The labs on our waiting list want a human-sized research robot: two arms with grippers, a head that sees, hears and speaks, and a wheeled base that also slides sideways along a bench. They study contact and force control, so it must measure the torque at every arm and trunk joint, and swing an elbow aside while the hand stays put. We're a start-up: the first one has to be in a lab within nine months, changes will follow, and then we build about 20 a year.

It carries 7 kg in each hand in any arm posture, reaches at least 750 mm from shoulder to fingertips, and grips things up to 60 mm wide. With light things it must get to the back of a bench 750 mm high and 600 deep, and to a shelf 400 mm off the floor just ahead of the base. Keep it under 1.8 m tall and 135 kg, with a base of at most 650 x 720 mm for doors and aisles. It drives at 4 km/h, on floors up to 10 mm out of flat between the wheels, and runs three hours on a charge at 400 W on average. Stay below 60 V. Users bolt their own hands to an ISO 9409-1-50-4-M6 flange and their own devices to the base, where they need 500 W at 24 V. No cables that snag. The emergency stop brings everything to rest and then cuts the drive power, and neither an arm nor a gripped load may drop.

Aim for 80,000 dollars of parts a robot. We can get sheet metal, machining, castings, mouldings, welding, printing, gears, painting and circuit boards from firms nearby, and we do the assembly ourselves.

**Design reasoning**

## What the loads ask

An arm of 285 + 294 mm, with 261 mm from wrist to fingertips, reaches 840 mm. The payload sits 810 mm from the shoulder: 7 × 9.81 × 0.81 = 56 N m. The arm's own weight brings this to an estimated 95 N m.

Tipping is the other limit. With 120 kg over the middle of wheels 205 mm ahead, the robot resists 120 × 9.81 × 0.205 = 241 N m. Two payloads at full reach take 14 × 9.81 × 0.605 = 83 of that and the stretched arms about 80. Mass therefore belongs low, and a stronger waist can't buy more reach.

## Layout: reaching far without falling over

| Choice | Taken | Also weighed | Why that loses |
|---|---|---|---|
| Base | four mecanum wheels | three omni wheels | contacts 300 mm from the centre put the tipping edge only 150 mm away |
| | | four steered wheels | eight motors instead of four |
| Trunk | two pitch joints and a yaw joint | lifting column with yaw | from over the base's middle, both hands together get only 840 − 320 = 520 mm past the base; the bench asks 600, which one hand reaches only with the chest turned |
| | | one pitch joint | a 55° bow puts the shoulders 318 mm forward; with the hips leant back 30° it is 103 |
| Torque sensing | flexure behind the gear | motor current | at 75 % efficiency, 30 of a shoulder motor's 118 N m is lost in the gear |
| Covers | printed | moulded | 31 shapes at a guessed 5,000 dollars a tool add 7,750 to each of the first 20 robots |

Seven axes an arm let the elbow swing while the hand stays.

## One joint, five sizes

Seventeen joints share one construction, so one design and one assembly routine serve nearly the whole body. A strain-wave reducer with crossed-roller bearing carries a four-spoke flexure with a gauge bridge. Only the flexure's hub touches the reducer; spokes and rim stand at least 0.5 mm clear, so they bend freely. Behind follow a frameless motor, a brake that closes without power, two encoder rings and the driver board.

| Axis | Needs | Motor and gear: rated / peak | Bearing and structure |
|---|---|---|---|
| Waist pitch (2) | lower: 190 N m, the controller's tipping limit; upper: more with the hips leant back, to be tested | 300 / 453 | forks with a support bearing; link 21 MPa at 453 N m |
| Waist yaw | 71 N m for one payload held sideways in a full bow, plus the arm | 144 / 210 | 313 N m of tilt; two loaded arms, upright, give 190; a bow adds the chest's weight, to be tested |
| Arm 1, 2 | 95 N m | 88 / 123 | 156 N m of tilt |
| Arm 3, 4 | up to 54 N m | 52 / 77 | 91 N m of tilt; about 80 used on axis 3 |
| Arm 5, 6, 7 | about 18 N m, 15.9 of it payload | 20 to 21 / 30 to 37 | 64 N m of tilt; axis 6 itself turns in two ball bearings |
| Neck (3) | 2 to 3 N m, estimated | 5 / 8.4 | bought units; a support bearing at the nod |
| Wheels | 2.5 N m each for the stop's 0.1 g with both payloads | 12 / 34 | planetary gearboxes |
| Fingers | 69 N each at a friction of 0.5 | 2 N m / (2 × 7.2 mm) = 139 N | MGN12 rails |

The link's stress is 453,000 × 30 / 643,000 mm⁴, through the screw holes of its 80 x 60 x 5 tube.

## Two drives that can't share a wrist

Axes 6 and 7 cross, but two drives of 62 mm diameter can't occupy that point. The sixth drive sits 96 mm higher and works through a toothed belt on 24-tooth pulleys. At its 30 N m peak the belt pulls 30 / 0.0306 = 980 N, of 1100 allowed. Jack screws tension it and stay as stops. A further encoder reads the axis behind the belt.

## Four wheels on an uneven floor

The rear axle rocks 1.66° each way, which gives 2 × 204 × sin 1.66° = 11.8 mm between its wheels. Left free, it would let the body roll, so a gas plunger of 600 N stands over each end, 138 mm out. They hold the axle level up to 83 N m.

## Pieces and processes at 20 a year

| Pieces | Material | Process, and what it asks |
|---|---|---|
| Floor plate, tray | mild steel S235 | laser; flat, with tapped holes. Steel puts weight low |
| Side frames, deck | 6061-T6 | laser, then milled seats and pockets, and drilled; the frames' edges are tapped |
| Waist link | 6061-T6 | sawn rectangular tube, bonded and screwed to the drums |
| Cheeks, fork plates, carriers, waist drums | 7075-T6 | milled, mostly in two or three set-ups; rounded inside corners |
| Joint housings, bearing plates, flexures | 7075-T6 | turned; a housing's bearing seat and barrel in one holding; the flexures' windows are milled |
| Rotor shafts | 42CrMo4 | turned; seats ground in one holding |
| 46 covers | PA12 | powder printed, painted; walls of 1.5 to 2.5 mm. A chest half fits the printer only on a 40° slant |
| Skirt halves | ABS, 3 mm | vacuum formed over one tool; the sides lean in |
| Racks, pinions | C45 | teeth cut, hobbed |

Reducers, motors, brakes, bearings, neck actuators, wheel drives, cameras, computers and battery are bought.

## Power and a stop that doesn't drop anything

A 51.2 V, 24 Ah iron phosphate battery holds 1229 Wh, or 3.07 h at 400 W. It charges at 57.6 V. A converter of 600 W feeds the users' 24 V outlet.

On a stop, the controller slows the base at 0.1 g. From 1.39 m/s this takes 1.42 s, so the safety relay opens the contactors after 1.5 s and all brakes close. A shoulder's brake holds 1.5 × 160 = 240 N m. The gripper's holds 3 N m at the pinion, or 208 N a finger.

## Wires through the joints

Every waist, arm and neck joint is hollow. Nine loose wires of 1.8 to 2.7 mm pass the waist joints' 17.4 mm liners, where they can twist. Arm bundles run from driver board to driver board. Ethernet goes to the hub board in the chest, and CAN FD lines serve the limbs.

## Assembly and service

1. Build and calibrate each joint on a bench. Small bearings are pressed into the brake hubs there, so the force doesn't pass through the rotor bearing's balls.
2. Build the base, set the plungers on a level floor, add tray and deck, and slide the battery in from the side.
3. Add waist and chest, then the shoulder carriers with their covers, which the forks enclose. Build each arm from elbow to gripper on a bench, add its upper tube and hang it in its fork. The head follows. Wires are threaded before their plugs are closed.
4. Plug in the stop button, which sits in the rear chest cover, and test the stop. Set the zeros, fit the remaining covers.

With its covers and the wrist's hood off and its cable unplugged, a gripper comes off by four screws. The battery slides out once the skirt, its plug and one stop are off.

## Check

| Target | Verdict |
|---|---|
| Sideways travel; elbow free of the hand | met by the wheels and seven axes |
| Head that sees, hears and speaks | met: four cameras, two microphones, a speaker |
| Torque at every arm and trunk joint | met; on axis 6 it is measured ahead of the belt |
| 7 kg in any arm posture | missed as a continuous load: arm 1 and 2 need 95 of 88 N m rated, axis 3 needs 54 of 52. Short lifts stay under the peaks; brakes take longer holds. Arm 1 and 2 must get motors of at least 95 / (160 × 0.75) = 0.79 N m and reducers to match, axis 3 only a motor of 54 / 120 = 0.45; the arm, whose weight is estimated here, is to be weighed before they are chosen, and the added weight and length are to be worked out |
| 750 mm reach | met, 840 |
| 60 mm grip | met, 72 |
| Back of the bench | with the chest bowed 40°, fingertips 100 mm above the top get 696 mm past the base; tipping margin to be tested |
| Shelf at 400 mm | in reach: in the 55° bow with the hips leant back 30°, it takes 732 of 840 mm to a point 100 mm ahead of the base; margin to be tested |
| Under 1.8 m; base 650 x 720 | met, 1615; 590 x 640 over the skirt's screw heads |
| 135 kg | about 120, to be weighed |
| 4 km/h | 5 by motor speed, to be tested |
| 10 mm floor | 11.8 of travel, but met only while the rear axle carries over 83 / 0.204 = 407 N; with loads held far ahead a rear wheel can lift, so before it drives, the controller draws them in until the axle carries that even during a stop at 0.1 g |
| Three hours | 3.07 by sum, but only with a new battery run flat: once it has lost 2.3 % of its capacity, it falls short. A larger one must be chosen by its aged capacity, and the run is to be tested |
| Below 60 V | 57.6 at most on the charger; braking energy is clamped at 59, so its peaks are to be tested |
| ISO flange; devices; 500 W | met; M4 and M8 threads in the deck, 600 W |
| No snagging cables | met; the loop at each wrist's tool plug would stand 11 mm out of the wrist cup, so a hood shuts it in. It reaches 62.3 mm from axis 6, which leaves 63.5 − 62.3 = 1.2 to the wrist's web; two screws free the plug |
| Stop without dropping | by sum, to be tested |
| First robot in nine months | to be shown by a schedule with the suppliers' delivery times and the changes still open; printed covers and the shared joint serve it |
| 80,000 dollars | not costed: quotes for bought and made parts are to be gathered and added up; printed covers, four wheel motors and the shared joint serve it |

Weak spots that stay open:

- With both payloads at full reach ahead, the robot tips at an estimated 6°. The controller refuses to drive in such poses. Before both loaded arms stretch out, it also turns the chest to face ahead, since no lean helps toward a side, and leans the waist back until the robot stands 10° of tilt, as laboratory equipment has to. The safety relay must enforce that. It hears only the waist's and the wheels' lines: a new limit on the lower waist joint's torque can enforce the lean, but how the relay learns that loaded arms stretch out to a side is to be worked out. The lean and the waist's 190 N m limit are to be worked out anew and tested; they cost reach ahead. The tilt with both loads held to one side is to be worked out and tested too.
- The waist's ranges can't all be used together; which poses the controller must bar is to be worked out.
- The rear axle's 0.2 mm of end play is less than its parts can scatter, so some need fitting.
- The neck's support cheek is pressed on through its bearing's balls. A forked shim in the 1 mm gap between outer ring and drum must take that force instead.
- Some deck holes leave about 0.5 mm under the drill's point, and some printed edges are thin.
- The dowel sleeves' grip in the rear wrist cheek, and the boards' current sensing and thermal reliefs, need proving.

The model that follows doesn't yet have the stronger arm drives, the larger battery, the relay's new limit for the lean or its means to enforce the turn. All of these hold up its release.

design.py (build123d, millimetres) builds the pieces and their assembly, and ends with product, the parts list, where each made piece names the folder of its shop programs. Its other words: bodies: what moves as one, the first standing still; joins: how the copies of a body hold; joints: a tree, each at 0 in the pose drawn; stops: copies that meet at the end of a range; couples: gears, screws, belts and cables; followers: pushed along until they touch; rolls: how it runs on the floor; cables: drawn only; order: each copy with the way it comes from, and how far; show: about six seconds of the product at work; along: threaded on before the wire is fixed; yearly: how many are made in a year; spec: the ratings, loads, sizes and flows of such a product; drives: what moves each axis; tools: tool points with their payload. Part 1 of 5:

FILE: design.py
"""Torobo: a two-armed, torque-sensing humanoid on a mecanum base, with sensor head and two parallel grippers."""
import math
from bisect import bisect
from collections import defaultdict, namedtuple
from functools import cache
from itertools import accumulate
from types import SimpleNamespace

from build123d import *


# ---------------------------------------------------------------- axes
HEIGHT = 1615
DECK_Z = 358
WAIST1_Z = 465
WAIST2_Z = 895
SHOULDER_Z, SHOULDER_X = 1283, 224
UPPER_ARM, FOREARM = 285, 294
ELBOW_Y = -26  # the elbow lies ahead of the arm's line, so that it folds to 140 degrees
ELBOW_Z = SHOULDER_Z - UPPER_ARM
WRIST_Z = ELBOW_Z - FOREARM
NECK_Z = 1413
HEAD_Z = 1515  # roll axis
WHEEL_D, WHEEL_X, WHEEL_Y = 152, 204, 205  # the wheels stand in the skirt's corners, on a square

# ---------------------------------------------------------------- skin
# Rows are (z, half width or (left, right), front, back, fullness), from the link's own axis. Front and back
WALL, SEAM = 2.5, 0.4
SKIRT_Z, SKIRT_WALL = 38, 3
SKIRT = [(20, 295.5, -320, 320, 5), (SKIRT_Z, 295, -319, 319, 5), (120, 292.5, -313, 313, 4.4), (200, 287, -300, 300, 3.4), (300, 259, -274, 274, 2.5), (DECK_Z, 231, -253, 253, 2.25), (372, 224, -247, 247, 2.25)]
SKIRT_CREASE = [(20, 26), (120, 30), (200, 35), (300, 48), (372, 66)]  # height, degrees from the front
SKIRT_STEP = [(20, 3), (120, 6), (280, 7), (DECK_Z, 0), (372, 0)]  # the corners lie this far behind the front panel
SKIRT_WING = [(20, 0), (120, 0), (200, 3.5), (290, 18), (335, 17), (DECK_Z, 10), (372, 4)]  # the rear half's flanks stand out so far
PEDESTAL = [(-112, 101, -133, 133, 4), (-100, 98, -126, 126, 4), (-70, 88, -101, 101, 4), (-42, 80, -82, 82, 4), (-25, 75, -71, 71, 4), (-16, 72, -66, 66, 4)]
PEDESTAL_FACET = [(-114, -114), (-92, -70), (-62, -14)]  # a facet is flat across, and runs through these (y, z)
WAIST = [(20, 62, -68, 60, 3.4), (55, 68, -79, 64, 3.4), (145, 75, -88, 68, 3.4), (265, 73, -91, 68, 3.2), (330, 70, -90, 66, 3.2), (380, 65, -86, 62, 3.2)]
WAIST_FACET = (-91, 292, 41)  # the sloping top of the front: its foot (y, z) and its lean
CHEST = [(58, 83, -83, 83, 2.6), (130, 98, -89, 88, 2.9), (215, 115, -97, 94, 3.1), (345, 137, -105, 100, 3.3), (410, 143, -104, 100, 3.4), (436, 143, -99, 96, 3.4), (452, 138, -88, 87, 3.3), (462, 124, -75, 75, 3), (473, 87, -56, 56, 2.6), (481, 38, -36, 36, 2)]
CONE = [(18, (-38, 24), -36, 36, 2.6), (45, (-50, 38), -39.5, 39.5, 2.5), (57, (-51, 43), -41, 41, 2.3), (68, (-51.5, 47.5), -46.5, 46.5, 2.1), (82, (-53, 53), -53, 53, 2), (96, (-53, 53), -53, 53, 2)]
SHOULDER_R, SHOULDER_HALF = 57, 70
SHOULDER = [(-92, 50, -49.5, 49.5, 2), (-80, (-52, 51), -52.5, 52.5, 2.15), (-63, (-52, 53), -59, 59, 2.6), (-40, (-48, 55.5), -67, 67, 3.2), (-20, (-54, 57), -69.5, 69.5, 3.8)]
UPPER = [(42, 45, -48, 42, 3.4), (70, 46.5, -48.5, 44, 3.1), (130, 49, -50, 48, 2.5), (202, 50.5, -50, 50, 2)]
UPPER_FACET = [(-41.5, 40), (-46, 125), (-51, 204)]
FORE = [(-170, 44, -60, 53, 2.5), (-123, 42, -54, 48, 2.5), (-90, 44.5, -51, 45, 2.9), (-56, 47.5, -52, 44, 3.4), (-38, 49, -52, 38, 3.6), (-20, 49.5, -52, 20, 3.6)]
FORE_FACET = [(-52.5, -172), (-46, -123), (-43.5, -90), (-42.5, -56), (-42, -18)]
WRIST_R, WRIST_DROP = 40.5, 48  # the cheeks' half width, and their reach below the wrist's centre
WRIST_BAND = [(25, 35.5, -54, 65, 4.8), (52, 32.5, -54, 65, 6), (80, 34, -54, 65, 6), (110, 37, -54, 65, 5), (135, 39, -53, 64, 4.4)]
WRIST_CORE = [(44, 26, -26, 26, 2.4), (60, 36, -34, 36, 2.4), (80, 43, -41, 44, 2.4), (105, 44.5, -44, 48, 2.3), (137, 44.5, -45, 49, 2.3)]
HAND = [(-168, 40, -47, 47, 6), (-166, 44, -51, 51, 6), (-160, 47, -54, 54, 6), (-125, 50, -56, 56, 5.5), (-85, 48, -50, 50, 5), (-66, 45, -44, 44, 5), (-60, 41, -38, 38, 5)]
NECK_R, NECK_HALF = 33, 43
NECK = [(22, 42.5, -33, 35, 4.5), (45, 41.5, -34, 36, 3.6), (60, 45, -38, 39, 3), (72, 51, -43, 43, 2.8), (80, 55, -46, 46, 2.8)]
HEAD = [(-26, 55, -48, 48, 3), (-23, 78, -66, 66, 3.2), (-15, 90, -75, 74, 3.3), (5, 98, -81, 79, 3.3), (26, 102, -84, 81, 3.3), (52, 99, -80, 78, 3.3), (64, 92, -73, 72, 3.3), (70, 78, -62, 62, 3.2), (73, 50, -42, 42, 3)]
HEAD_BAR = [(53, 65, -81, 28, 6), (58, 68, -84, 30, 6), (78, 68, -84, 24, 6), (91, 66.5, -83, 16, 6), (96, 63, -80, 12, 6), (HEIGHT - HEAD_Z, 54, -73, 5, 5)]


# ---------------------------------------------------------------- sculpted bodies
def sin(degrees):
    return math.sin(math.radians(degrees))


def cos(degrees):
    return math.cos(math.radians(degrees))


def polar(radius, degrees):
    return radius * cos(degrees), radius * sin(degrees)


def smooth(stations, values, at):
    """The value at a station, on a curve through the given ones that never overshoots them."""
    steps = [b - a for a, b in zip(stations, stations[1:])]
    rates = [(v - u) / h for u, v, h in zip(values, values[1:], steps)]
    slopes = [rates[0], *(2 * p * q / (p + q) if p * q > 0 else 0 for p, q in zip(rates, rates[1:])), rates[-1]]
    k = min(max(bisect(stations, at) - 1, 0), len(steps) - 1)
    t, h = (at - stations[k]) / steps[k], steps[k]
    return (1 + 2 * t) * (1 - t) ** 2 * values[k] + t * (1 - t) ** 2 * h * slopes[k] + t * t * (3 - 2 * t) * values[k + 1] + t * t * (t - 1) * h * slopes[k + 1]


def closed_curve(points):
    return Wire([Edge.make_spline(points, periodic=True, parameters=list(range(len(points) + 1)))])


def section(z, x0, x1, y0, y1, n, count=28):
    """A superellipse at height z. n: 2 an ellipse, 3 full, 6 nearly square."""
    swell = lambda v: math.copysign(abs(v) ** (2 / n), round(v, 12))
    fine = [Vector((x0 + x1 + (x1 - x0) * swell(round(cos(a), 12))) / 2, (y0 + y1 + (y1 - y0) * swell(round(sin(a), 12))) / 2, z) for a in range(0, 361, 2)]
    run = [0, *accumulate((b - a).length for a, b in zip(fine, fine[1:]))]
    spots = [(bisect(run, s := run[-1] * ((k + 3.5) % count) / count) - 1, s) for k in range(count)]
    return closed_curve([fine[i] + (fine[i + 1] - fine[i]) * ((s - run[i]) / (run[i + 1] - run[i])) for i, s in spots])


def hull(rows, wall=0.0, at=Plane.XY):
    """A smooth solid through rows; with a wall, the room inside it."""
    rows = [(z, *(x if isinstance(x, tuple) else (-x, x)), y0, y1, n) for z, x, y0, y1, n in rows]
    run = [0, *accumulate(math.hypot(b[0] - a[0], max(abs(v - u) for u, v in zip(a[1:5], b[1:5]))) for a, b in zip(rows, rows[1:]))]
    row_at = lambda s: [smooth(run, column, s) for column in zip(*rows)]
    count, sections = min(max(round(run[-1] / 10), 10), 26), []
    for k in range(count):
        s = run[-1] * k / (count - 1)
        row, below, above = row_at(s), row_at(max(s - 3, 0)), row_at(min(s + 3, run[-1]))
        if wall:
            flares = [math.atan2((above[i] - below[i]) * (-1) ** i, above[0] - below[0]) for i in range(1, 5)]
            rise = wall * sum(math.sin(f) ** 3 for f in flares) / (sum(math.sin(f) ** 2 for f in flares) + 1e-9)
            row = [row[0] + rise, *(row[i] - (-1) ** i * (wall - rise * math.sin(f)) / math.cos(f) for i, f in enumerate(flares, 1)), row[5]]
            if k in (0, count - 1):
                row[0] = rows[0][0] + max(rise, 1) if k == 0 else rows[-1][0] + min(rise, -1)
        sections.append(at * section(*row))
    return Solid.make_loft(sections)


def faceted(rows, facet, wall=0.0, sides=(-1,)):
    """A hull whose front (side -1) or back is cut flat between two edges; with a wall, the room inside it."""
    line = Edge.make_spline([Vector(-400, y, z) for y, z in facet])
    points = [line @ (k / 8) - (line % (k / 8)).cross(Vector(-wall, 0, 0)) for k in range(9)]
    body = hull(rows, wall)
    for side in sides:
        way = [Vector(p.X, -side * p.Y, p.Z) for p in points]
        ahead = Wire.make_polygon([way[-1], *(p + Vector(0, side * 100, 0) for p in (way[-1], way[0])), way[0]], close=False)
        body -= Solid.extrude(Face(Wire([Edge.make_spline(way), *ahead.edges()])), (800, 0, 0))
    return body


def barrel(radius, front, back, fullness, way=1, across=False):
    """Rows that close a link round its joint, upward (way 1) or downward; the joint's axis is y, or x if across."""
    rows = []
    for angle in (0, 20, 38, 54, 68, 79):
        round_, swell = radius * cos(angle), (1 - sin(angle) ** fullness) ** (1 / fullness)
        sizes = (back * swell, -round_, round_) if across else (round_, front * swell, back * swell)
        rows.append((way * radius * sin(angle), *sizes, fullness - (fullness - 2.4) * sin(angle) ** 2))
    return rows[::way]


def skirt_point(z, span, part):
    """A point of the skirt's right half, a part of the way along one of its spans."""
    value = lambda table, i=1: smooth([r[0] for r in table], [r[i] for r in table], z)
    crease = value(SKIRT_CREASE)
    marks = (0, crease - 3.5, crease + 3.5, 89, 101, 180)
    angle = marks[span] + (marks[span + 1] - marks[span]) * part
    ease = part * part * (3 - 2 * part)
    a, b, n = value(SKIRT, 1), value(SKIRT, 3), value(SKIRT, 4)
    radius = (abs(sin(angle) / a) ** n + abs(cos(angle) / b) ** n) ** (-1 / n)
    radius += value(SKIRT_STEP) * (0, -ease, ease - 1, 0, 0)[span] + value(SKIRT_WING) * (0, 0, 0, ease, 1 - ease)[span]
    return Vector(radius * sin(angle), -radius * cos(angle), z)


@cache
def skirt_hull(wall=0):
    """The whole skirt, a little too tall; with a wall, the room inside it, which is also the shape it is formed over."""
    spots = [(span, k / count) for span, count in enumerate((6, 3, 7, 4, 9)) for k in range(count)] + [(4, 1)]
    heights = [SKIRT[0][0] + (SKIRT[-1][0] - SKIRT[0][0]) * k / 19 for k in range(20)]
    sections = []
    for z in heights:
        right = []
        for span, part in spots:
            point = skirt_point(z, span, part)
            along = skirt_point(z, span, part + 0.01) - skirt_point(z, span, part - 0.01)
            normal = along.cross(skirt_point(z + 1, span, part) - skirt_point(z - 1, span, part)).normalized()
            right.append(point - Vector(normal.X, normal.Y, 0) * (wall / (1 - normal.Z ** 2)))
        ring = right + [Vector(-p.X, p.Y, z) for p in right[-2:0:-1]]
        sections.append(closed_curve(ring[26:] + ring[:26]))
    return Solid.make_loft(sections)


def shoulder_rows():
    return SHOULDER + barrel(SHOULDER_R, -SHOULDER_HALF, SHOULDER_HALF, 4)


def wrist_rows():
    """The rear cheek draws in toward its end, where the hand swings past."""
    return [(z * WRIST_DROP / WRIST_R, x, front, back + z / 20, n) for z, x, front, back, n in barrel(WRIST_R, *WRIST_BAND[0][2:4], 4, way=-1)] + WRIST_BAND


def neck_rows():
    return barrel(NECK_R, -NECK_HALF, NECK_HALF, 5, way=-1, across=True) + NECK


# ---------------------------------------------------------------- features
X, Y, Z = Vector(1, 0, 0), Vector(0, 1, 0), Vector(0, 0, 1)
PITCH = {2: 0.4, 2.5: 0.45, 3: 0.5, 4: 0.7, 5: 0.8, 6: 1.0, 8: 1.25, 24: 1.5}  # coarse, but for the fine M24
CLEARANCE = {2: 2.4, 2.5: 2.9, 3: 3.4, 4: 4.5, 5: 5.5, 6: 6.6, 8: 9}
CAP_HEAD = {2: 3.8, 2.5: 4.5, 3: 5.5, 4: 7, 5: 8.5, 6: 10, 8: 13}  # ISO 4762
COUNTERBORE = {2: 4.4, 2.5: 5.2, 3: 6.2, 4: 7.8, 5: 9.5, 6: 11, 8: 14.5}
SUNK_HEAD = 2.24  # ISO 10642: head over thread diameter
PLAY, TIGHT, FIRM, LEAD = 0.05, 0.02, 0.01, 0.4  # spigots, dowels in reamed holes, bearing seats (k5, N7), lead-in chamfers
PRESS = 0.035  # the wave generators' hubs and the rear axle's pin
SLIDE = 0.025  # seats of floating bearing rings (G7), and ground seats that take retaining compound
SLOT_ROOM = 0.3  # each way, for a dowel in a slot
FAR = 500

Drilling = namedtuple("Drilling", "spots d depth tap thread sink bore ream")
FEATURES = SimpleNamespace(profile=None, turned=None, blank=None, holes=[])  # what the piece last built tells its machines


def spot(point, way):
    """The place of a hole or screw; its z points out of the work."""
    return Location(Plane(Vector(point), z_dir=Vector(way)))


def axes(origin, z, x):
    return Location(Plane(Vector(origin), x_dir=x, z_dir=z))


def ring(diameter, count, z=0, way=1, start=0):
    return [spot((*polar(diameter / 2, start + 360 * k / count), z), Z * way) for k in range(count)]


def sunk(spots, depth):
    return [s * Pos(0, 0, -depth) for s in spots]


def on(frame, spots):
    return [frame * s for s in spots]


def block(x0, x1, y0, y1, z0, z1):
    return Solid.make_box(x1 - x0, y1 - y0, z1 - z0, Plane((x0, y0, z0)))


def rod(start, end, diameter):
    way = Vector(end) - Vector(start)
    return Solid.make_cylinder(diameter / 2, way.length, Plane(Vector(start), z_dir=way))


def across_x(sketch, x0, x1, mode=Mode.ADD):
    """Extrudes a sketch drawn in (y, z)."""
    extrude(Plane.YZ.offset(x0) * sketch, x1 - x0, dir=X, mode=mode)


def across_y(sketch, y0, y1, mode=Mode.ADD):
    """Extrudes a sketch drawn in (x, z)."""
    extrude(Plane.XZ.offset(-y0) * sketch, y1 - y0, dir=Y, mode=mode)


def across_z(sketch, z0, z1, mode=Mode.ADD):
    extrude(Plane.XY.offset(z0) * sketch, z1 - z0, dir=Z, mode=mode)


def oblong(u0, u1, v0, v1, radius=0):
    with BuildSketch() as sketch, Locations(((u0 + u1) / 2, (v0 + v1) / 2)):
        RectangleRounded(u1 - u0, v1 - v0, radius) if radius else Rectangle(u1 - u0, v1 - v0)
    return sketch.sketch


def disc(radius, u=0, v=0):
    with BuildSketch() as sketch, Locations((u, v)):
        Circle(radius)
    return sketch.sketch


def outline(points, radius=0):
    """A polygon with rounded corners."""
    turning = sum(a[0] * b[1] - a[1] * b[0] for a, b in zip(points, points[1:] + points[:1]))
    with BuildSketch() as sketch:
        Polygon(*(points if turning > 0 else points[::-1]), align=None)
        if radius:
            fillet(sketch.vertices(), radius)
    return sketch.sketch


def symmetric(points):
    return points + [(-u, v) for u, v in reversed(points)]


def keyhole(radius, u0, u1, end, blend, corner=3):
    """A disc with a tail from u0 to u1 that runs out to v = end."""
    with BuildSketch() as sketch:
        Circle(radius)
        add(oblong(u0, u1, min(0, end), max(0, end)))
        fillet([v for v in sketch.vertices() if min(abs(v.X - u0), abs(v.X - u1)) < 1e-6 and abs(v.Y - end) > 1e-6], blend)
        if corner:
            fillet([v for v in sketch.vertices() if abs(v.Y - end) < 1e-6], corner)
    return sketch.sketch


def spun(points):
    return Solid.revolve(Face(Wire.make_polygon([(r, 0, z) for r, z in points])), 360, Axis.Z)


def turn(points, lead=0):
    """Revolves an outline of (diameter, z) about z, with a lead-in on every outside corner."""
    corners = [Vector(d / 2, z) for d, z in points]
    corners = [c for c, after in zip(corners, corners[1:] + corners[:1]) if (c - after).length > 1e-6]
    sense = sum(a.cross(b).Z for a, b in zip(corners, corners[1:] + corners[:1]))
    outline = []
    for before, corner, after in zip(corners[-1:] + corners, corners, corners[1:] + corners[:1]):
        back, ahead = before - corner, after - corner
        size = min(lead, back.length / 3, ahead.length / 3)
        if size > 0.15 and corner.X > 0 and ahead.cross(back).Z * sense > 0 and abs(back.dot(ahead)) < 1e-6:
            outline += [corner + back.normalized() * size, corner + ahead.normalized() * size]
        else:
            outline.append(corner)
    FEATURES.profile = [(round(p.X, 3), round(p.Y, 3)) for p in outline]
    with BuildSketch(Plane.XZ) as sketch:
        Polygon(*FEATURES.profile, align=None)
    FEATURES.turned = revolve(sketch.sketch, Axis.Z)


def sleeve(bore, outside, z0, z1, lead=0):
    turn([(bore, z0), (outside, z0), (outside, z1), (bore, z1)], lead)


def drill(part, spots, d, depth, tap=0, thread=0, sink=0, bore=None, ream=False):
    """Holes of diameter d, with a thread, a countersink or a counterbore (diameter, depth)."""
    FEATURES.blank = FEATURES.blank if FEATURES.holes else part.part
    FEATURES.holes.append(Drilling(spots, d, depth, tap, thread, sink, bore, ream))
    mouth = [(d / 2, 0)]
    if tap:
        mouth = [(tap / 2, 0), (tap / 2, -thread), (d / 2, -thread)]
    elif sink:
        mouth = [(sink / 2, 0), (d / 2, (d - sink) / 2)]
    elif bore:
        mouth = [(bore[0] / 2, 0), (bore[0] / 2, -bore[1]), (d / 2, -bore[1])]
    side = mouth[:2] if depth in (thread, bore and bore[1]) else [*mouth, (d / 2, -depth)]
    with Locations(*spots):
        add(spun([(0, 0), *side, (0, -depth)]), mode=Mode.SUBTRACT)


def tapped(part, spots, m, depth, through=False):
    drill(part, spots, round(m - PITCH[m], 2), depth + (0 if through else 2 * PITCH[m]), tap=m, thread=depth)


def clear(part, spots, m, depth):
    drill(part, spots, CLEARANCE[m], depth)


def countersunk(part, spots, m, depth):
    drill(part, spots, CLEARANCE[m], depth, sink=SUNK_HEAD * m)


def counterbored(part, spots, m, depth, seat):
    drill(part, spots, CLEARANCE[m], depth, bore=(COUNTERBORE[m], seat))


def bored(place, diameter, depth):
    """A bore with a lead-in, into the face at place."""
    add(place * spun([(0, 0), (diameter / 2 + LEAD, 0), (diameter / 2, -LEAD), (diameter / 2, -depth), (0, -depth)]), mode=Mode.SUBTRACT)


def slotted(place, partner, width, depth):
    """A slot for the second of two dowels, into the face at place; it points at the first one's hole."""
    face = Plane(place.position, x_dir=partner.position - place.position, z_dir=way_of(place, Z))
    with BuildSketch(mode=Mode.PRIVATE) as slot:
        SlotCenterToCenter(2 * SLOT_ROOM, width)
    extrude(face * slot.sketch, -depth, mode=Mode.SUBTRACT)


def threads(spots, m, depth, male=False):
    return [{"male": male, "d": m, "pitch": PITCH[m], "from": tuple(s.position), "to": tuple((s * Pos(0, 0, -depth)).position)} for s in spots]


# ---------------------------------------------------------------- the parts list and the order of assembly
PIECES, MAKERS, PLACES = {}, {}, defaultdict(list)
BODIES = defaultdict(list, base=[])
JOINS, JOINTS, STOPS, COUPLES, FOLLOWERS, DRIVES, TOOLS, CABLES = [], [], [], [], [], [], [], []
ALU, STRONG_ALU = "aluminium 6061-T6", "aluminium 7075-T6"
WHITE, BLACK, BRIGHT = "#f1f2f4 paint", "#141416 anodised", "aluminium"


def made(name, maker, *sizes, material=STRONG_ALU, finish=BRIGHT, **facts):
    PIECES[name] = {"folder": name.lower().replace(" ", "_").replace("-", "_"), "material": material, "finish": finish, **facts}
    MAKERS[name] = lambda: maker(*sizes)
    return name


def bought(name, sold_as, maker, *sizes, **facts):
    PIECES[name] = {"bought": sold_as, **facts}
    MAKERS[name] = lambda: maker(*sizes)
    return name


def copies(name):
    shape = MAKERS[name]()
    return [place * shape for place in PLACES[name]]


def way_of(frame, way):
    return tuple(round(v, 6) + 0.0 for v in (frame * Pos(Vector(way))).position - frame.position)


def point_of(frame, point):
    return tuple(round(v, 3) + 0.0 for v in (frame * Pos(Vector(point))).position)


class Bench:
    """A group of pieces that is built up step by step, in its own frame and on its own link."""

    def __init__(self, name, body, frame=Pos(), steps=None):
        self.name, self.body, self.frame, self.steps = name, body, frame, [] if steps is None else steps

    def at(self, frame, body=None):
        """The same group, worked on from another frame or link."""
        return Bench(self.name, body or self.body, frame, self.steps)

    def lay(self, piece, place=Pos(), body=None):
        PLACES[piece].append(self.frame * place)
        copy = f"{piece}-{len(PLACES[piece])}"
        BODIES[body or self.body].append(copy)
        return copy

    def step(self, names, way, travel=150):
        self.steps.append({"put": names, **({"from": way_of(self.frame, way), "travel": travel} if self.steps else {})})

    def fit(self, piece, way=Z, place=Pos(), body=None, travel=150, **joins):
        copy = self.lay(piece, place, body)
        self.step([copy], way, travel)
        JOINS.extend([copy, other, how] for how, other in joins.items())
        return copy

    def fit_all(self, piece, spots, travel=60):
        """Copies that each come along their own z."""
        ways = defaultdict(list)
        for place in spots:
            ways[way_of(place, Z)].append(self.lay(piece, place))
        for way, names in ways.items():
            self.step(names, way, travel)
        return [name for names in ways.values() for name in names]

    def screws(self, kind, m, length, spots, travel=0):
        return self.fit_all(screw(kind, m, length), spots, travel or length + 25)

    def take(self, group, way, travel=200):
        self.steps.append({"group": group.name, "steps": group.steps})
        self.steps.append({"put": ["@" + group.name], **({"from": way_of(self.frame, way), "travel": travel} if len(self.steps) > 1 else {})})


def hinge(name, parent, child, frame, span=None, way=Z, **more):
    JOINTS.append({"name": name, "type": "hinge", "on": parent, "moves": child, "at": point_of(frame, (0, 0, 0)), "axis": way_of(frame, way), **({"range": list(span)} if span else {}), **more})


def path(body, frame, *points):
    return [[body, point_of(frame, p)] for p in points]


def bent(body, frame, start, heading, legs, radius, layer=0, lane=0):
    """A stretch in (x, z) from a start and a heading; each leg is a straight length and then a turn at the radius. The wire lies layer to the left of it, at y = lane."""
    here, stops = Vector(*start), [(Vector(*start), heading)]
    for length, angle in legs:
        here += Vector(*polar(length, heading))
        stops += [(here, heading)] * (length > 0)
        side = math.copysign(90, angle)
        centre = here + Vector(*polar(radius, heading + side))
        stops += [(centre - Vector(*polar(radius, heading + part * angle + side)), heading + part * angle) for part in (0.5, 1) if angle]
        here, heading = stops[-1]
    return [[body, point_of(frame, (p.X - layer * sin(h), lane, p.Y + layer * cos(h))), Vector(way_of(frame, (cos(h), 0, sin(h))))] for p, h in stops]


def cable(d, *stretches, finish="black rubber"):
    """A cable through the points of its stretches; where no way is given, it runs the way of its neighbours, the nearer counting more."""
    marks = [mark for stretch in stretches for mark in stretch]
    legs = [Vector(b[1]) - Vector(a[1]) for a, b in zip(marks, marks[1:])]
    ways = [legs[0], *(a / a.length ** 2 + b / b.length ** 2 for a, b in zip(legs, legs[1:])), legs[-1]]
    ways = [mark[2] * math.copysign(1, mark[2].dot(way)) if mark[2:] else way for mark, way in zip(marks, ways)]
    CABLES.append({"d": d, "finish": finish, "through": [[*mark[:2], way_of(Pos(), way.normalized())] for mark, way in zip(marks, ways)]})


def twin(d, across, stretch, finish):
    """Two wires side by side: the feed in its colour, and a black return."""
    for side, colour in ((0.5, finish), (-0.5, "black plastic")):
        cable(d, [[body, point_of(Pos(across * side * d), point)] for body, point in stretch], finish=colour)


# ---------------------------------------------------------------- standard parts
# Screws into metal go in with medium thread locker; the cap screws of the joints are of class 12.9.
CAP, FLAT, BUTTON, TAPPING = "ISO4762", "ISO10642", "ISO7380", "TAPPING"


def make_screw(kind, m, length):
    tip = [(m, 0.12 * m - length), (0.76 * m, -length), (0, -length)]
    top = {CAP: m, FLAT: 0, BUTTON: 0.55 * m, TAPPING: 0.83 * m}[kind]
    with BuildPart() as screw_:
        if kind == CAP:
            turn([(0, top), (0.9 * CAP_HEAD[m], top), (CAP_HEAD[m], 0.9 * top), (CAP_HEAD[m], 0), (m, 0), *tip])
        elif kind == FLAT:
            turn([(0, 0), (SUNK_HEAD * m, 0), (m, (1 - SUNK_HEAD) * m / 2), *tip])
        elif kind == BUTTON:
            turn([(0, top), (0.9 * m, top), (1.73 * m, 0.4 * top), (1.9 * m, 0.15 * top), (1.9 * m, 0), (m, 0), *tip])
        else:
            turn([(0, top), (1.25 * m, top), (1.9 * m, 0.58 * top), (1.9 * m, 0), (m, 0), (m, 0.8 * m - length), (0.2 * m, -length), (0, -length)])
        with BuildSketch(Plane.XY.offset(top)):
            RegularPolygon((0.41 if kind == CAP else 0.32) * m, 6, major_radius=False)
        extrude(amount=-(0.55 if kind == CAP else 0.4) * m, mode=Mode.SUBTRACT)
    return screw_.part


def screw(kind, m, length):
    size = f"{'' if kind == TAPPING else 'M'}{m:g}x{length:g}"
    title = {CAP: "Cap screw", FLAT: "Countersunk screw", BUTTON: "Button screw", TAPPING: "Tapping screw"}[kind]
    return bought(f"{title} {size}", f"{kind} {size}", make_screw, kind, m, length)


def make_set_screw(m, length):
    with BuildPart() as screw_:
        turn([(0, 0), (m, 0), (m, 0.12 * m - length), (0.76 * m, -length), (0, -length)])
        with BuildSketch():
            RegularPolygon(m / 4, 6, major_radius=False)
        extrude(amount=-m / 2, mode=Mode.SUBTRACT)
    return screw_.part


def set_screw(m, length):
    return bought(f"Set screw M{m}x{length}", f"ISO4026 M{m}x{length}", make_set_screw, m, length)


def make_dowel(d, length):
    with BuildPart() as pin:
        turn([(0, 0), (d, 0), (d, length), (0, length)], 0.1 * d)
    return pin.part


def dowel(d, length):
    return bought(f"Dowel {d}x{length}", f"ISO2338 {d}x{length}", make_dowel, d, length)


def pin_dowels(bench, d, length, spots, depth, into):
    """Presses dowels so deep into a piece."""
    pins = bench.fit_all(dowel(d, length), sunk(spots, depth))
    JOINS.extend([pin, into, "press"] for pin in pins)
    return pins


def make_liner(bore, outside, length):
    with BuildPart() as liner_:
        sleeve(bore, outside, -length, 0)
    return liner_.part


def liner(bench, material, hole, wall, length, place, into):
    """A cut length of hose that keeps a cable off the metal of a hole: silicone is squeezed in, nylon is bonded."""
    bore, (join, oversize) = hole - 2 * wall, ("press", 0.15) if material == "silicone" else ("glue", -PLAY)
    name = bought(f"Cable liner {bore:g}x{hole:g}x{length:g}", f"{material} hose {bore:g} x {hole:g}, cut to {length:g}", make_liner, bore, hole + oversize, length, material=material, finish="white plastic")
    return bench.fit(name, way_of(place, Z), place, travel=length + 20, **{join: into})


def make_bearing_ring(bore, outside, width, inner):
    """The row of balls is a ridge on the inner ring, which runs in the outer ring's groove"""
    race, middle = bore + min(0.32 * (outside - bore), 4.5), width / 2
    ball, gap = min(0.2 * width, 1), 0.25
    ridge = [(race, middle - ball), (race + 2 * ball, middle), (race, middle + ball)]
    groove = [(race + 2 * gap, middle - ball + gap - 0.1), (race + 2 * ball + 0.2, middle), (race + 2 * gap, middle + ball - gap + 0.1)]
    with BuildPart() as ring_:
        seat, shoulder, track, lead = (bore, race, ridge, 0.6) if inner else (outside, race + 2 * gap, groove, -0.6)
        turn([(seat, 0.3), (seat + lead, 0), (shoulder, 0), *track, (shoulder, width), (seat + lead, width), (seat, width - 0.3)])
    return ring_.part


def bearing(bench, size, place, way, inner_on, outer_on, **seat):
    """Fits both rings of a ball bearing; size is (name, bore, outside, width); seat: the copies that inner and outer are pressed to. A ring without one floats."""
    name, *sizes = size
    sold_as = f"BEARING {name}" if name.startswith("68") else f"thin-section ball bearing {sizes[0]} x {sizes[1]} x {sizes[2]}"
    facts = {} if name.startswith("68") else {"material": "bearing steel 100Cr6", "finish": "steel"}
    rings = {side: bench.lay(bought(f"Bearing {name} {side} ring", sold_as, make_bearing_ring, *sizes, side == "inner", **facts), place, body) for side, body in (("inner", inner_on), ("outer", outer_on))}
    bench.step(list(rings.values()), way, 100)
    JOINS.extend([rings[side], copy, "press"] for side, copy in seat.items())
    return SimpleNamespace(**rings)


def make_spacer(m, length, stud):
    with BuildPart() as spacer_:
        with BuildSketch():
            RegularPolygon(m - 0.5, 6, major_radius=False)
        extrude(amount=length)
        Cylinder(m / 2, stud, align=(Align.CENTER, Align.CENTER, Align.MAX))
        with Locations((0, 0, length)):
            Hole(m / 2, min(6, length - 1.5))
    return spacer_.part


def spacer(m, length, stud=6):
    tapped_ends = threads([Pos()], m, stud, male=True) + threads([Pos(0, 0, length)], m, min(6, length - 1.5))
    return bought(f"Spacer M{m:g}x{length:g}", f"hexagon spacer M{m:g} x {length:g}, male and female", make_spacer, m, length, stud, material="brass C360", finish="brass", threads=tapped_ends)


# ---------------------------------------------------------------- the torque-sensing joint, in five sizes
# Its frame: z = 0 is the output face, and +z runs back through reducer, motor, brake and encoders to the board.
RECESS, SPIGOT = 1.5, 1  # the flexure's front recess, and the link's spigot in it
BOSS, PILOT, LIP = 5, 1.5, 1  # the bearing plate's bosses, front and rear, and the lips behind bearings
WINDING = 2.5  # the stator's end turns
BRAKE_FLANGE, ARMATURE, AIR_GAP, ENCODER, READ_HEAD = 1.5, 2.8, 0.2, 2, 2
BOARD = 1.6
HUB_BOLTS, GAUGE, LINER = 8, 0.3, 0.35
RELIEF = 0.5  # only the flexure's hub touches the reducer; spokes and rim stand clear
FLOAT, SUPPORT_SHOULDER = 0.5, 2  # a support bearing's outer ring is this far from everything beside it; the shoulder that its inner ring stands on is this high
INNER_SHOULDER, OUTER_CLAMP = 2.5, 4.5  # over the shaft's diameter: what bears on a rotor bearing's inner ring, and the bore of what bears on its outer ring
GUARD = (40, 5.8, 1.4, 5.6)  # a wire guard's radius, its room over the board, its thickness and its legs' diameter
SPRING_ROOM, SPRING_STRIP, SPRING_WAVES, SPRING_SQUEEZE = 1, 0.2, 3, 0.3  # the wave spring behind the rotor's floating bearing
RING_SEAT = 1  # the rim on the brake's hub that centres the motor's encoder ring
TRUNK_WAY, LEAD_WAY, READ_WAY = 180, 60, 240  # where the trunk and the motor's leads pass the brake and the board, and where the encoders are read


def joint_size(size, cup=0, gear=None, window=0, **sizes):
    j = SimpleNamespace(size=size, gear=gear, **sizes)
    j.shaft, j.seat, j.race = j.bearing[1:]
    j.pitch = round(size * 2.54)
    j.reducer_end = j.flexure + j.reducer + cup
    j.housing = j.reducer_end + j.race - 1
    j.mount = j.housing + j.flange  # the face that the link bears on
    j.stator_z = j.housing + PILOT + 1
    j.wall = j.stator_z + j.stator_length + 1.5
    j.brake_z = j.wall + j.race + LIP
    j.encoder_z = j.brake_z + j.brake_length
    j.board_z = j.encoder_z + ENCODER + 0.5 + READ_HEAD
    j.support_z = j.brake_z + BRAKE_FLANGE + j.trunk + 3.5
    j.recess = j.rim_circle - 2 * j.rim_m
    j.hold_m, j.hold_screw = {3: (2, 20), 4: (2.5, 25), 4.5: (3, 30), 5: (3, 35)}[j.flange]
    j.tube, j.tube_seat, j.tube_race = j.tube_bearing[1:]
    j.lead_hole = j.lead + 1
    j.hold_z = j.mount - 0.5 - j.hold_screw
    j.hub = j.hub_circle + COUNTERBORE[j.hub_m] + 2
    j.window = window or j.trunk + 2.5
    return j


# motor: rated and peak N m, and N m per ampere. rated: the motor's through the gear at 75 %. peak: where the driver limits the current. tilt: the moment that the output bearing allows, N m.
# gear: the reducer's rated, highest average and repeated peak torque, where it is the long-cup, high-torque type, which is longer than the flat one by cup.
# trunk, lead: diameters of the bundles of loose PTFE wires. A lead holds three phases and the thermistor's pair: 0.5 mm2 in 3, 1 mm2 in 4, 1.5 mm2 in 5.
J17 = joint_size(17, d=62, reducer=26.5, ratio=120, bore=15, case_circle=56, case_m=3, case_bolts=6, rim_bolts=6, flexure=8, flexure_d=62, hub_circle=26, hub_m=4, hub_screw=10, rim_circle=55, rim_m=3, spoke=7,
                 flange=3, barrel=49.5, stator=45, stator_length=14, rotor=28, rotor_bore=20, bearing=("6802", 15, 24, 5), seal=(21, 3), tube_bearing=("6700", 10, 15, 3), brake=34, brake_length=10, board=48, posts=40, post_m=2.5,
                 support=None, trunk=3.5, lead=3, motor=(0.24, 0.75, 0.08), holds=0.4, rated=21, peak=37, tilt=64, grams=(460, 100, 70))
J20 = joint_size(20, d=70, reducer=30, cup=11, gear=(52, 64, 120), ratio=160, bore=20, case_circle=64, case_m=3, case_bolts=12, rim_bolts=6, flexure=9, flexure_d=70, hub_circle=30, hub_m=5, hub_screw=12, rim_circle=62, rim_m=4, spoke=8,
                 flange=3, barrel=57.5, stator=54, stator_length=17.5, rotor=35, rotor_bore=22, bearing=("6803", 17, 26, 5), seal=(23, 3), tube_bearing=("6701", 12, 18, 4), brake=34, brake_length=10, board=48, posts=40, post_m=2.5,
                 support=("55x68", 55, 68, 7), trunk=3.5, lead=3, motor=(0.44, 1.3, 0.11), holds=0.7, rated=52, peak=77, tilt=91, grams=(850, 170, 70))
J25 = joint_size(25, d=85, reducer=37, ratio=160, bore=24, case_circle=79, case_m=3, case_bolts=12, rim_bolts=6, flexure=11, flexure_d=85, hub_circle=38, hub_m=6, hub_screw=16, rim_circle=75, rim_m=5, spoke=10,
                 flange=4, barrel=72.5, stator=69, stator_length=22.5, rotor=44, rotor_bore=30, bearing=("6804", 20, 32, 7), seal=(26, 4), tube_bearing=("6702", 15, 21, 4), brake=48, brake_length=12, board=64, posts=56, post_m=3,
                 support=("70x85", 70, 85, 7), trunk=4.5, lead=4, motor=(0.74, 2.3, 0.1), holds=1.5, rated=88, peak=123, tilt=156, grams=(1200, 230, 140))
J32 = joint_size(32, d=112, reducer=45, ratio=160, bore=32, case_circle=104, case_m=4, case_bolts=12, rim_bolts=12, flexure=12, flexure_d=100, hub_circle=48, hub_m=8, hub_screw=20, rim_circle=88, rim_m=5, spoke=15,
                 flange=4.5, barrel=92, stator=85, stator_length=20, rotor=54, rotor_bore=38, bearing=("6805", 25, 37, 7), seal=(32, 4), tube_bearing=("6704", 20, 27, 4), brake=62, brake_length=14, board=82, posts=72, post_m=3,
                 support=None, trunk=8, lead=5, motor=(1.2, 4, 0.14), holds=2.5, rated=144, peak=210, tilt=313, grams=(2400, 380, 290))
J40 = joint_size(40, d=126, reducer=52, ratio=160, bore=34, case_circle=117, case_m=5, case_bolts=12, rim_bolts=12, flexure=12, flexure_d=108, hub_circle=52, hub_m=8, hub_screw=20, rim_circle=96, rim_m=6, spoke=18,
                 flange=5, barrel=102, stator=94, stator_length=25, rotor=60, rotor_bore=40, bearing=("6805", 25, 37, 7), seal=(32, 4), tube_bearing=("6704", 20, 27, 4), brake=62, brake_length=14, board=82, posts=72, post_m=3,
                 support=("90x106", 90, 106, 8), window=16, trunk=8, lead=5, motor=(2.5, 7.5, 0.28), holds=4.5, rated=300, peak=453, tilt=450, grams=(3600, 560, 290))


def rim_screws(j, z=0):
    return ring(j.rim_circle, j.rim_bolts, z, -1, 180 / j.rim_bolts)


def hub_bolts(j, z):
    return ring(j.hub_circle, HUB_BOLTS, z, -1, 180 / HUB_BOLTS)


def rim_dowel(j, way=-1):
    return ring(j.rim_circle, 1, 0, way)


def case_screws(j, z, way=1):
    return ring(j.case_circle, j.case_bolts, z, way, 15 * (j.case_bolts == 12))


def holding_screws(j, z):
    """Two small screws keep the joint together until its link is screwed on."""
    return ring(j.case_circle, 2, z, -1, 90)


def posts(j, z):
    return ring(j.posts, 3, z)


def raceway(j):
    """Diameter of the crossed rollers' track, its height, and half its width."""
    return j.pitch + 2, j.flexure + 0.25 * j.reducer, 0.07 * j.reducer


def make_roller_outer_ring(j):
    track, z, half = raceway(j)
    top = j.flexure + j.reducer / 2
    with BuildPart() as ring_:
        turn([(track + 0.1, j.flexure + 1), (j.d, j.flexure + 1), (j.d, top), (track + 0.1, top), (track + 0.1, z + half), (track + 0.1 + 2 * half, z), (track + 0.1, z - half)])
        tapped(ring_, case_screws(j, top), j.case_m, j.reducer / 2 - 1, through=True)
        drill(ring_, holding_screws(j, j.flexure + 1), COUNTERBORE[j.hold_m], j.reducer / 2 - 1)
    return ring_.part


def make_roller_inner_ring(j):
    track, z, half = raceway(j)
    top = j.flexure + 0.42 * j.reducer
    with BuildPart() as ring_:
        turn([(j.bore, j.flexure), (track, j.flexure), (track, z - half), (track + 2 * half, z), (track, z + half), (track, top), (j.bore, top)])
        tapped(ring_, hub_bolts(j, j.flexure), j.hub_m, 0.42 * j.reducer, through=True)
    return ring_.part


def make_flexspline(j):
    floor, mouth = j.flexure + 0.42 * j.reducer, j.reducer_end - BOSS - 0.5
    with BuildPart() as cup:
        turn([(j.bore, floor), (j.pitch, floor), (j.pitch, mouth), (j.pitch - 1.4, mouth), (j.pitch - 1.4, floor + 1), (j.bore + 8, floor + 1), (j.bore + 8, floor + 2.5), (j.bore, floor + 2.5)])
    return cup.part


def make_circular_spline(j):
    front, back = j.flexure + j.reducer / 2, j.reducer_end
    with BuildPart() as spline:
        turn([(j.pitch + 0.2, front), (j.d, front), (j.d, back), (j.pitch + 1, back), (j.pitch + 1, back - BOSS - 0.3), (j.pitch + 0.2, back - BOSS - 0.3)])
        clear(spline, case_screws(j, back), j.case_m, back - front)
        counterbored(spline, holding_screws(j, front), j.hold_m, back - front, j.hold_z - front)
    return spline.part


def generator_span(j):
    back = j.reducer_end - BOSS - 0.5
    return back - round(0.2 * j.reducer), back


def make_wave_generator(j):
    front, back = generator_span(j)
    web = (j.shaft + 6, j.pitch - 12)
    with BuildPart() as generator:
        turn([(j.shaft - 1, front), (j.pitch - 1.6, front), (j.pitch - 1.6, back), (web[1], back), (web[1], back - 2), (web[0], back - 2), (web[0], back), (j.shaft - 1, back)], 0.3)
        tapped(generator, ring(sum(web) / 2, 2, front, -1), 3, back - 2 - front, through=True)  # for a puller
    return generator.part


def make_stator(j):
    front, back, bore = j.stator_z, j.stator_z + j.stator_length, j.rotor + 1
    with BuildPart() as stator:
        turn([(bore + 2, front), (j.stator - 3, front), (j.stator - 3, front + WINDING), (j.stator, front + WINDING), (j.stator, back - WINDING), (j.stator - 3, back - WINDING), (j.stator - 3, back),
              (bore + 2, back), (bore + 2, back - WINDING), (bore, back - WINDING), (bore, front + WINDING), (bore + 2, front + WINDING)], 0.3)
    return stator.part


def make_rotor(j):
    with BuildPart() as rotor:
        sleeve(j.rotor_bore, j.rotor, j.stator_z + 2, j.stator_z + j.stator_length - 2, 0.3)
    return rotor.part


def make_seal(j):
    """As bought: the shaft spreads its lip, and its seat squeezes its rim."""
    outside, width = j.seal[0] + 0.2, j.seal[1]
    z, lip, heel = j.reducer_end - LIP - width, j.shaft - 0.4, j.shaft + 0.3
    with BuildPart() as seal:
        turn([(lip, z), (j.shaft + 1.6, z), (j.shaft + 1.6, z + width - 1), (outside - 1.6, z + width - 1), (outside - 1.6, z), (outside, z), (outside, z + width), (heel, z + width), (heel, z + 1.5), (lip, z + 0.6)])
    return seal.part


def cable_notches(j):
    """Ways for the trunk and the motor's leads at the rim of brake and board."""
    with BuildSketch() as notches:
        for angle, d in ((TRUNK_WAY, j.trunk), (LEAD_WAY, j.lead)):
            with Locations(Pos(*polar(j.board / 2, angle)) * Rot(0, 0, angle)):
                RectangleRounded(2 * d + 3, d + 4, 2)
    return notches.sketch


def make_brake_magnet(j):
    """Its flange is the cover of the rotor's locating bearing."""
    z, back, face = j.brake_z, j.brake_z + BRAKE_FLANGE, j.encoder_z - ARMATURE - AIR_GAP
    with BuildPart() as magnet:
        turn([(j.shaft + OUTER_CLAMP, z), (j.board, z), (j.board, back), (j.brake, back), (j.brake, face), (j.shaft + 7, face), (j.shaft + 7, back), (j.shaft + OUTER_CLAMP, back)], 0.3)
        across_z(cable_notches(j) + Rot(0, 0, LEAD_WAY) * oblong(lead_radius(j) - j.lead_hole / 2 - 0.2, FAR, -j.lead_hole / 2 - 0.5, j.lead_hole / 2 + 0.5, 2), z, z + BRAKE_FLANGE, Mode.SUBTRACT)
        clear(magnet, posts(j, z + BRAKE_FLANGE), j.post_m, BRAKE_FLANGE)
    return magnet.part


def hub_span(j):
    """The brake's hub: its nose, which stands on the locating bearing's inner ring, and the floor of the seat for the central tube's bearing."""
    return j.brake_z, j.encoder_z - j.tube_race


def make_brake_armature(j):
    (front, floor), back, hub = hub_span(j), j.encoder_z, j.shaft + 6
    seat, rim, free = j.tube_seat - FIRM, j.tube + 19 + SLIDE, max(j.tube_seat - 2, j.shaft - 1)
    nose, neck = j.shaft + INNER_SHOULDER, front + BRAKE_FLANGE + 0.5
    with BuildPart() as armature:
        turn([(j.shaft - 1, front), (nose, front), (nose, neck), (hub, neck), (hub, back - ARMATURE), (j.brake, back - ARMATURE), (j.brake, back + RING_SEAT), (rim, back + RING_SEAT), (rim, back), (seat, back), (seat, floor),
              (free, floor), (free, floor - 0.5), (j.shaft - 1, floor - 0.5)], 0.3)
    return armature.part


def make_wave_spring(j):
    """As bought, a little higher than its room."""
    outside, inside, rise = j.seat / 2 - 0.3, j.seat / 2 - 2, (SPRING_ROOM + SPRING_SQUEEZE - SPRING_STRIP) / 2
    middle = j.reducer_end + SPRING_ROOM / 2
    edge = lambda radius, side: Edge.make_spline([Vector(*polar(radius, a), middle + side * SPRING_STRIP / 2 + rise * cos(SPRING_WAVES * a)) for a in range(0, 360, 15)], periodic=True, parameters=list(range(25)))
    edges = [edge(inside, -1), edge(outside, -1), edge(outside, 1), edge(inside, 1)]
    with BuildPart() as spring:
        add(Solid(Shell([Face.make_surface_from_curves(a, b) for a, b in zip(edges, edges[1:] + edges[:1])])).fix())
    return spring.part


def make_motor_ring(j):
    with BuildPart() as ring_:
        sleeve(j.tube + 11, j.tube + 19, j.encoder_z, j.encoder_z + ENCODER)
    return ring_.part


def make_link_ring(j):
    with BuildPart() as ring_:
        sleeve(j.tube, j.tube + 9, j.encoder_z + 0.3, j.encoder_z + ENCODER)
    return ring_.part


def make_read_head():
    with BuildPart() as head:
        Box(9, 12, READ_HEAD, align=(Align.MIN, Align.CENTER, Align.MAX))
    return head.part


def make_gauge_bridge(j):
    with BuildPart() as foil:
        with BuildSketch(Plane.XY.offset(RECESS)):
            Circle(j.hub / 2 + 1.5)
            with PolarLocations(j.hub / 2 + 2, 4, 45):
                Rectangle(4, j.spoke - 2)
            Circle(j.hub / 2 - 0.5, mode=Mode.SUBTRACT)
        extrude(amount=-GAUGE)
    return foil.part

def make_housing(j):
    shoulder = j.stator_z + j.stator_length - WINDING
    rear = [(j.barrel, j.brake_z)]
    if j.support:  # a shroud round the brake carries the fork's support bearing
        seat, end, abutment = j.support[1] + FIRM, j.support_z + j.support[3], j.support[1] + 2 * SUPPORT_SHOULDER
        relief = [(j.barrel, j.support_z - FLOAT), (abutment, j.support_z - FLOAT)] * (j.barrel > abutment)
        rear = [*relief, (min(abutment, j.barrel), j.support_z), (seat, j.support_z), (seat, end), (j.board + 2, end), (j.board + 2, j.brake_z)]
    with BuildPart() as housing:
        turn([(j.stator + PLAY, j.housing), (j.d, j.housing), (j.d, j.mount), (j.barrel, j.mount), *rear, (j.seat - FIRM, j.brake_z), (j.seat - FIRM, j.wall + LIP), (j.seat - 3, j.wall + LIP), (j.seat - 3, j.wall),
              (j.stator - 2, j.wall), (j.stator - 2, shoulder), (j.stator + PLAY, shoulder)], LEAD)
        clear(housing, case_screws(j, j.housing, -1), j.case_m, j.flange)
        tapped(housing, holding_screws(j, j.housing), j.hold_m, j.flange, through=True)
        tapped(housing, posts(j, j.brake_z), j.post_m, j.race + LIP, through=True)
        drill(housing, [lead_hole(j)], j.lead_hole, j.race + LIP)
        if j.support:
            depth = (j.barrel - j.board) / 2
            drill(housing, [window_hole(j)], j.window, depth)
            add(window_hole(j) * spun([(0, -depth), (j.window / 2, -depth), (0, -depth - 0.3 * j.window)]), mode=Mode.SUBTRACT)  # in size 40 the drill's point nicks the wall, under the brake's notch
    return housing.part


def trunk_window(j):
    return j.support_z - 1.5 - j.window / 2 + 0.25


def lead_radius(j):
    return j.board / 2 - 4.5


def lead_hole(j):
    return ring(2 * lead_radius(j), 1, j.brake_z, 1, LEAD_WAY)[0]


def window_hole(j):
    return spot((*polar(j.barrel / 2, TRUNK_WAY), trunk_window(j)), polar(1, TRUNK_WAY))


def make_bearing_plate(j):
    back, front = j.reducer_end, j.reducer_end - BOSS
    with BuildPart() as plate:
        turn([(j.seal[0], front), (j.pitch + 1 - PLAY, front), (j.pitch + 1 - PLAY, back), (j.d, back), (j.d, j.housing), (j.stator, j.housing), (j.stator, j.housing + PILOT), (j.seat + SLIDE, j.housing + PILOT),
              (j.seat + SLIDE, back), (j.shaft + 4.5, back), (j.shaft + 4.5, back - LIP), (j.seal[0], back - LIP)], LEAD)
        clear(plate, case_screws(j, back, -1), j.case_m, j.housing - back)
        clear(plate, holding_screws(j, back), j.hold_m, j.housing - back)
    return plate.part


def shaft_seats(j):
    """Ground diameters: the wave generator's, the journals, and the brake hub's."""
    return j.shaft - 1 + PRESS, j.shaft + FIRM, j.shaft - 1 - SLIDE


def make_rotor_shaft(j):
    (front, seal), (hub, journal, brake), (nose, floor) = generator_span(j), shaft_seats(j), hub_span(j)
    shoulder, seat, start, step, end = j.shaft + INNER_SHOULDER, j.rotor_bore - PLAY, j.reducer_end + SPRING_ROOM + j.race, nose - 0.3, floor - 0.5
    first, last = j.stator_z + 2, j.stator_z + j.stator_length - 2
    with BuildPart() as shaft:
        turn([(j.tube + 1.5, front), (hub, front), (hub, seal), (journal, seal), (journal, start), (shoulder, start), (shoulder, first), (seat, first), (seat, last),
              (j.rotor_bore + 2, last), (j.rotor_bore + 2, last + 1.5), (shoulder, last + 1.5), (shoulder, j.wall + LIP), (journal, j.wall + LIP), (journal, step), (brake, step), (brake, end), (j.tube + 1.5, end)], 0.3)
    return shaft.part


def make_central_tube(j):
    """Ground all along; it is bonded in the flexure, and runs in a ball bearing next to its encoder ring."""
    with BuildPart() as tube:
        sleeve(j.tube - 2, j.tube - SLIDE, 4, j.encoder_z + ENCODER)
    return tube.part


def make_flexure(j):
    boss, back = j.bore - PLAY, j.flexure - RELIEF
    with BuildPart() as flexure:
        turn([(j.tube - 1, RECESS), (j.recess, RECESS), (j.recess, 0), (j.flexure_d, 0), (j.flexure_d, back), (j.hub - 1, back), (j.hub - 1, j.flexure), (boss, j.flexure), (boss, j.flexure + 2),
              (j.tube, j.flexure + 2), (j.tube, 4), (j.tube - 1, 4)], LEAD)
        with BuildSketch() as windows:
            Circle(j.recess / 2 - 0.6)
            Circle(j.hub / 2, mode=Mode.SUBTRACT)
            Rectangle(j.d, j.spoke, rotation=45, mode=Mode.SUBTRACT)
            Rectangle(j.d, j.spoke, rotation=-45, mode=Mode.SUBTRACT)
            fillet(windows.vertices(), 2.2)
        extrude(amount=j.flexure, mode=Mode.SUBTRACT)
        counterbored(flexure, hub_bolts(j, RECESS), j.hub_m, j.flexure - RECESS, hub_seat(j) - RECESS)
        tapped(flexure, rim_screws(j), j.rim_m, back, through=True)
        drill(flexure, rim_dowel(j), 3 - TIGHT, back, ream=True)
    return flexure.part


def hub_seat(j):
    return j.hub_m + 0.3


def board_hole(j):
    return {48: 4.5, 64: 6, 82: 9}[j.board]


def make_driver_board(j):
    with BuildPart() as board:
        with BuildSketch():
            Circle(j.board / 2)
            Circle(board_hole(j), mode=Mode.SUBTRACT)
            add(cable_notches(j), mode=Mode.SUBTRACT)
            with PolarLocations(j.posts / 2, 3):
                Circle(j.post_m / 2 + 0.1, mode=Mode.SUBTRACT)
        extrude(amount=BOARD)
    return board.part


def make_wire_guard():
    """Stands on the board of a waist pitch joint, and keeps the wires off the cap that turns behind them."""
    radius, room, thickness, leg = GUARD
    with BuildPart() as guard:
        across_z(disc(radius), room, room + thickness)
        add([along(post, 0, room, leg) for post in posts(J40, 0)])
        countersunk(guard, posts(J40, room + thickness), J40.post_m, room + thickness)
    return guard.part


def driver_sockets(j):
    """Where the board's sockets lie: radius and angle. All take their plugs from the side, and stand no more than 5.2 high."""
    inward, outward, motor, small = {48: (13.3, 15.5, 14.6, 13), 64: (20.3, 22, 20.8, 20), 82: (25.8, 29, 28.8, 27)}[j.board]
    return {"in": (inward, TRUNK_WAY), "motor": (motor, LEAD_WAY), "out": (outward, 300), "brake": (small, 117), "gauge": (small, 0)}


def socket(j, name, lift=0, outward=0):
    radius, angle = driver_sockets(j)[name]
    d = {"in": j.trunk, "out": j.trunk, "motor": j.lead}.get(name, 0)
    return (*polar(radius + outward, angle), j.board_z + BOARD + max(2, d / 2 + 0.3) + lift)


def driver_board(j):
    return made(f"Driver board {j.board}", make_driver_board, next(size for size in (J20, J25, J40) if size.board == j.board), material="FR4", finish="green")


def screw_length(grip, thread):
    """The longest stock screw that passes the grip and takes no more than the thread."""
    return max(n for n in (4, 5, 6, 8, 10, 12, 14, 16, 20, 25, 30, 35, 40, 45, 50, 55, 60) if n <= grip + thread)
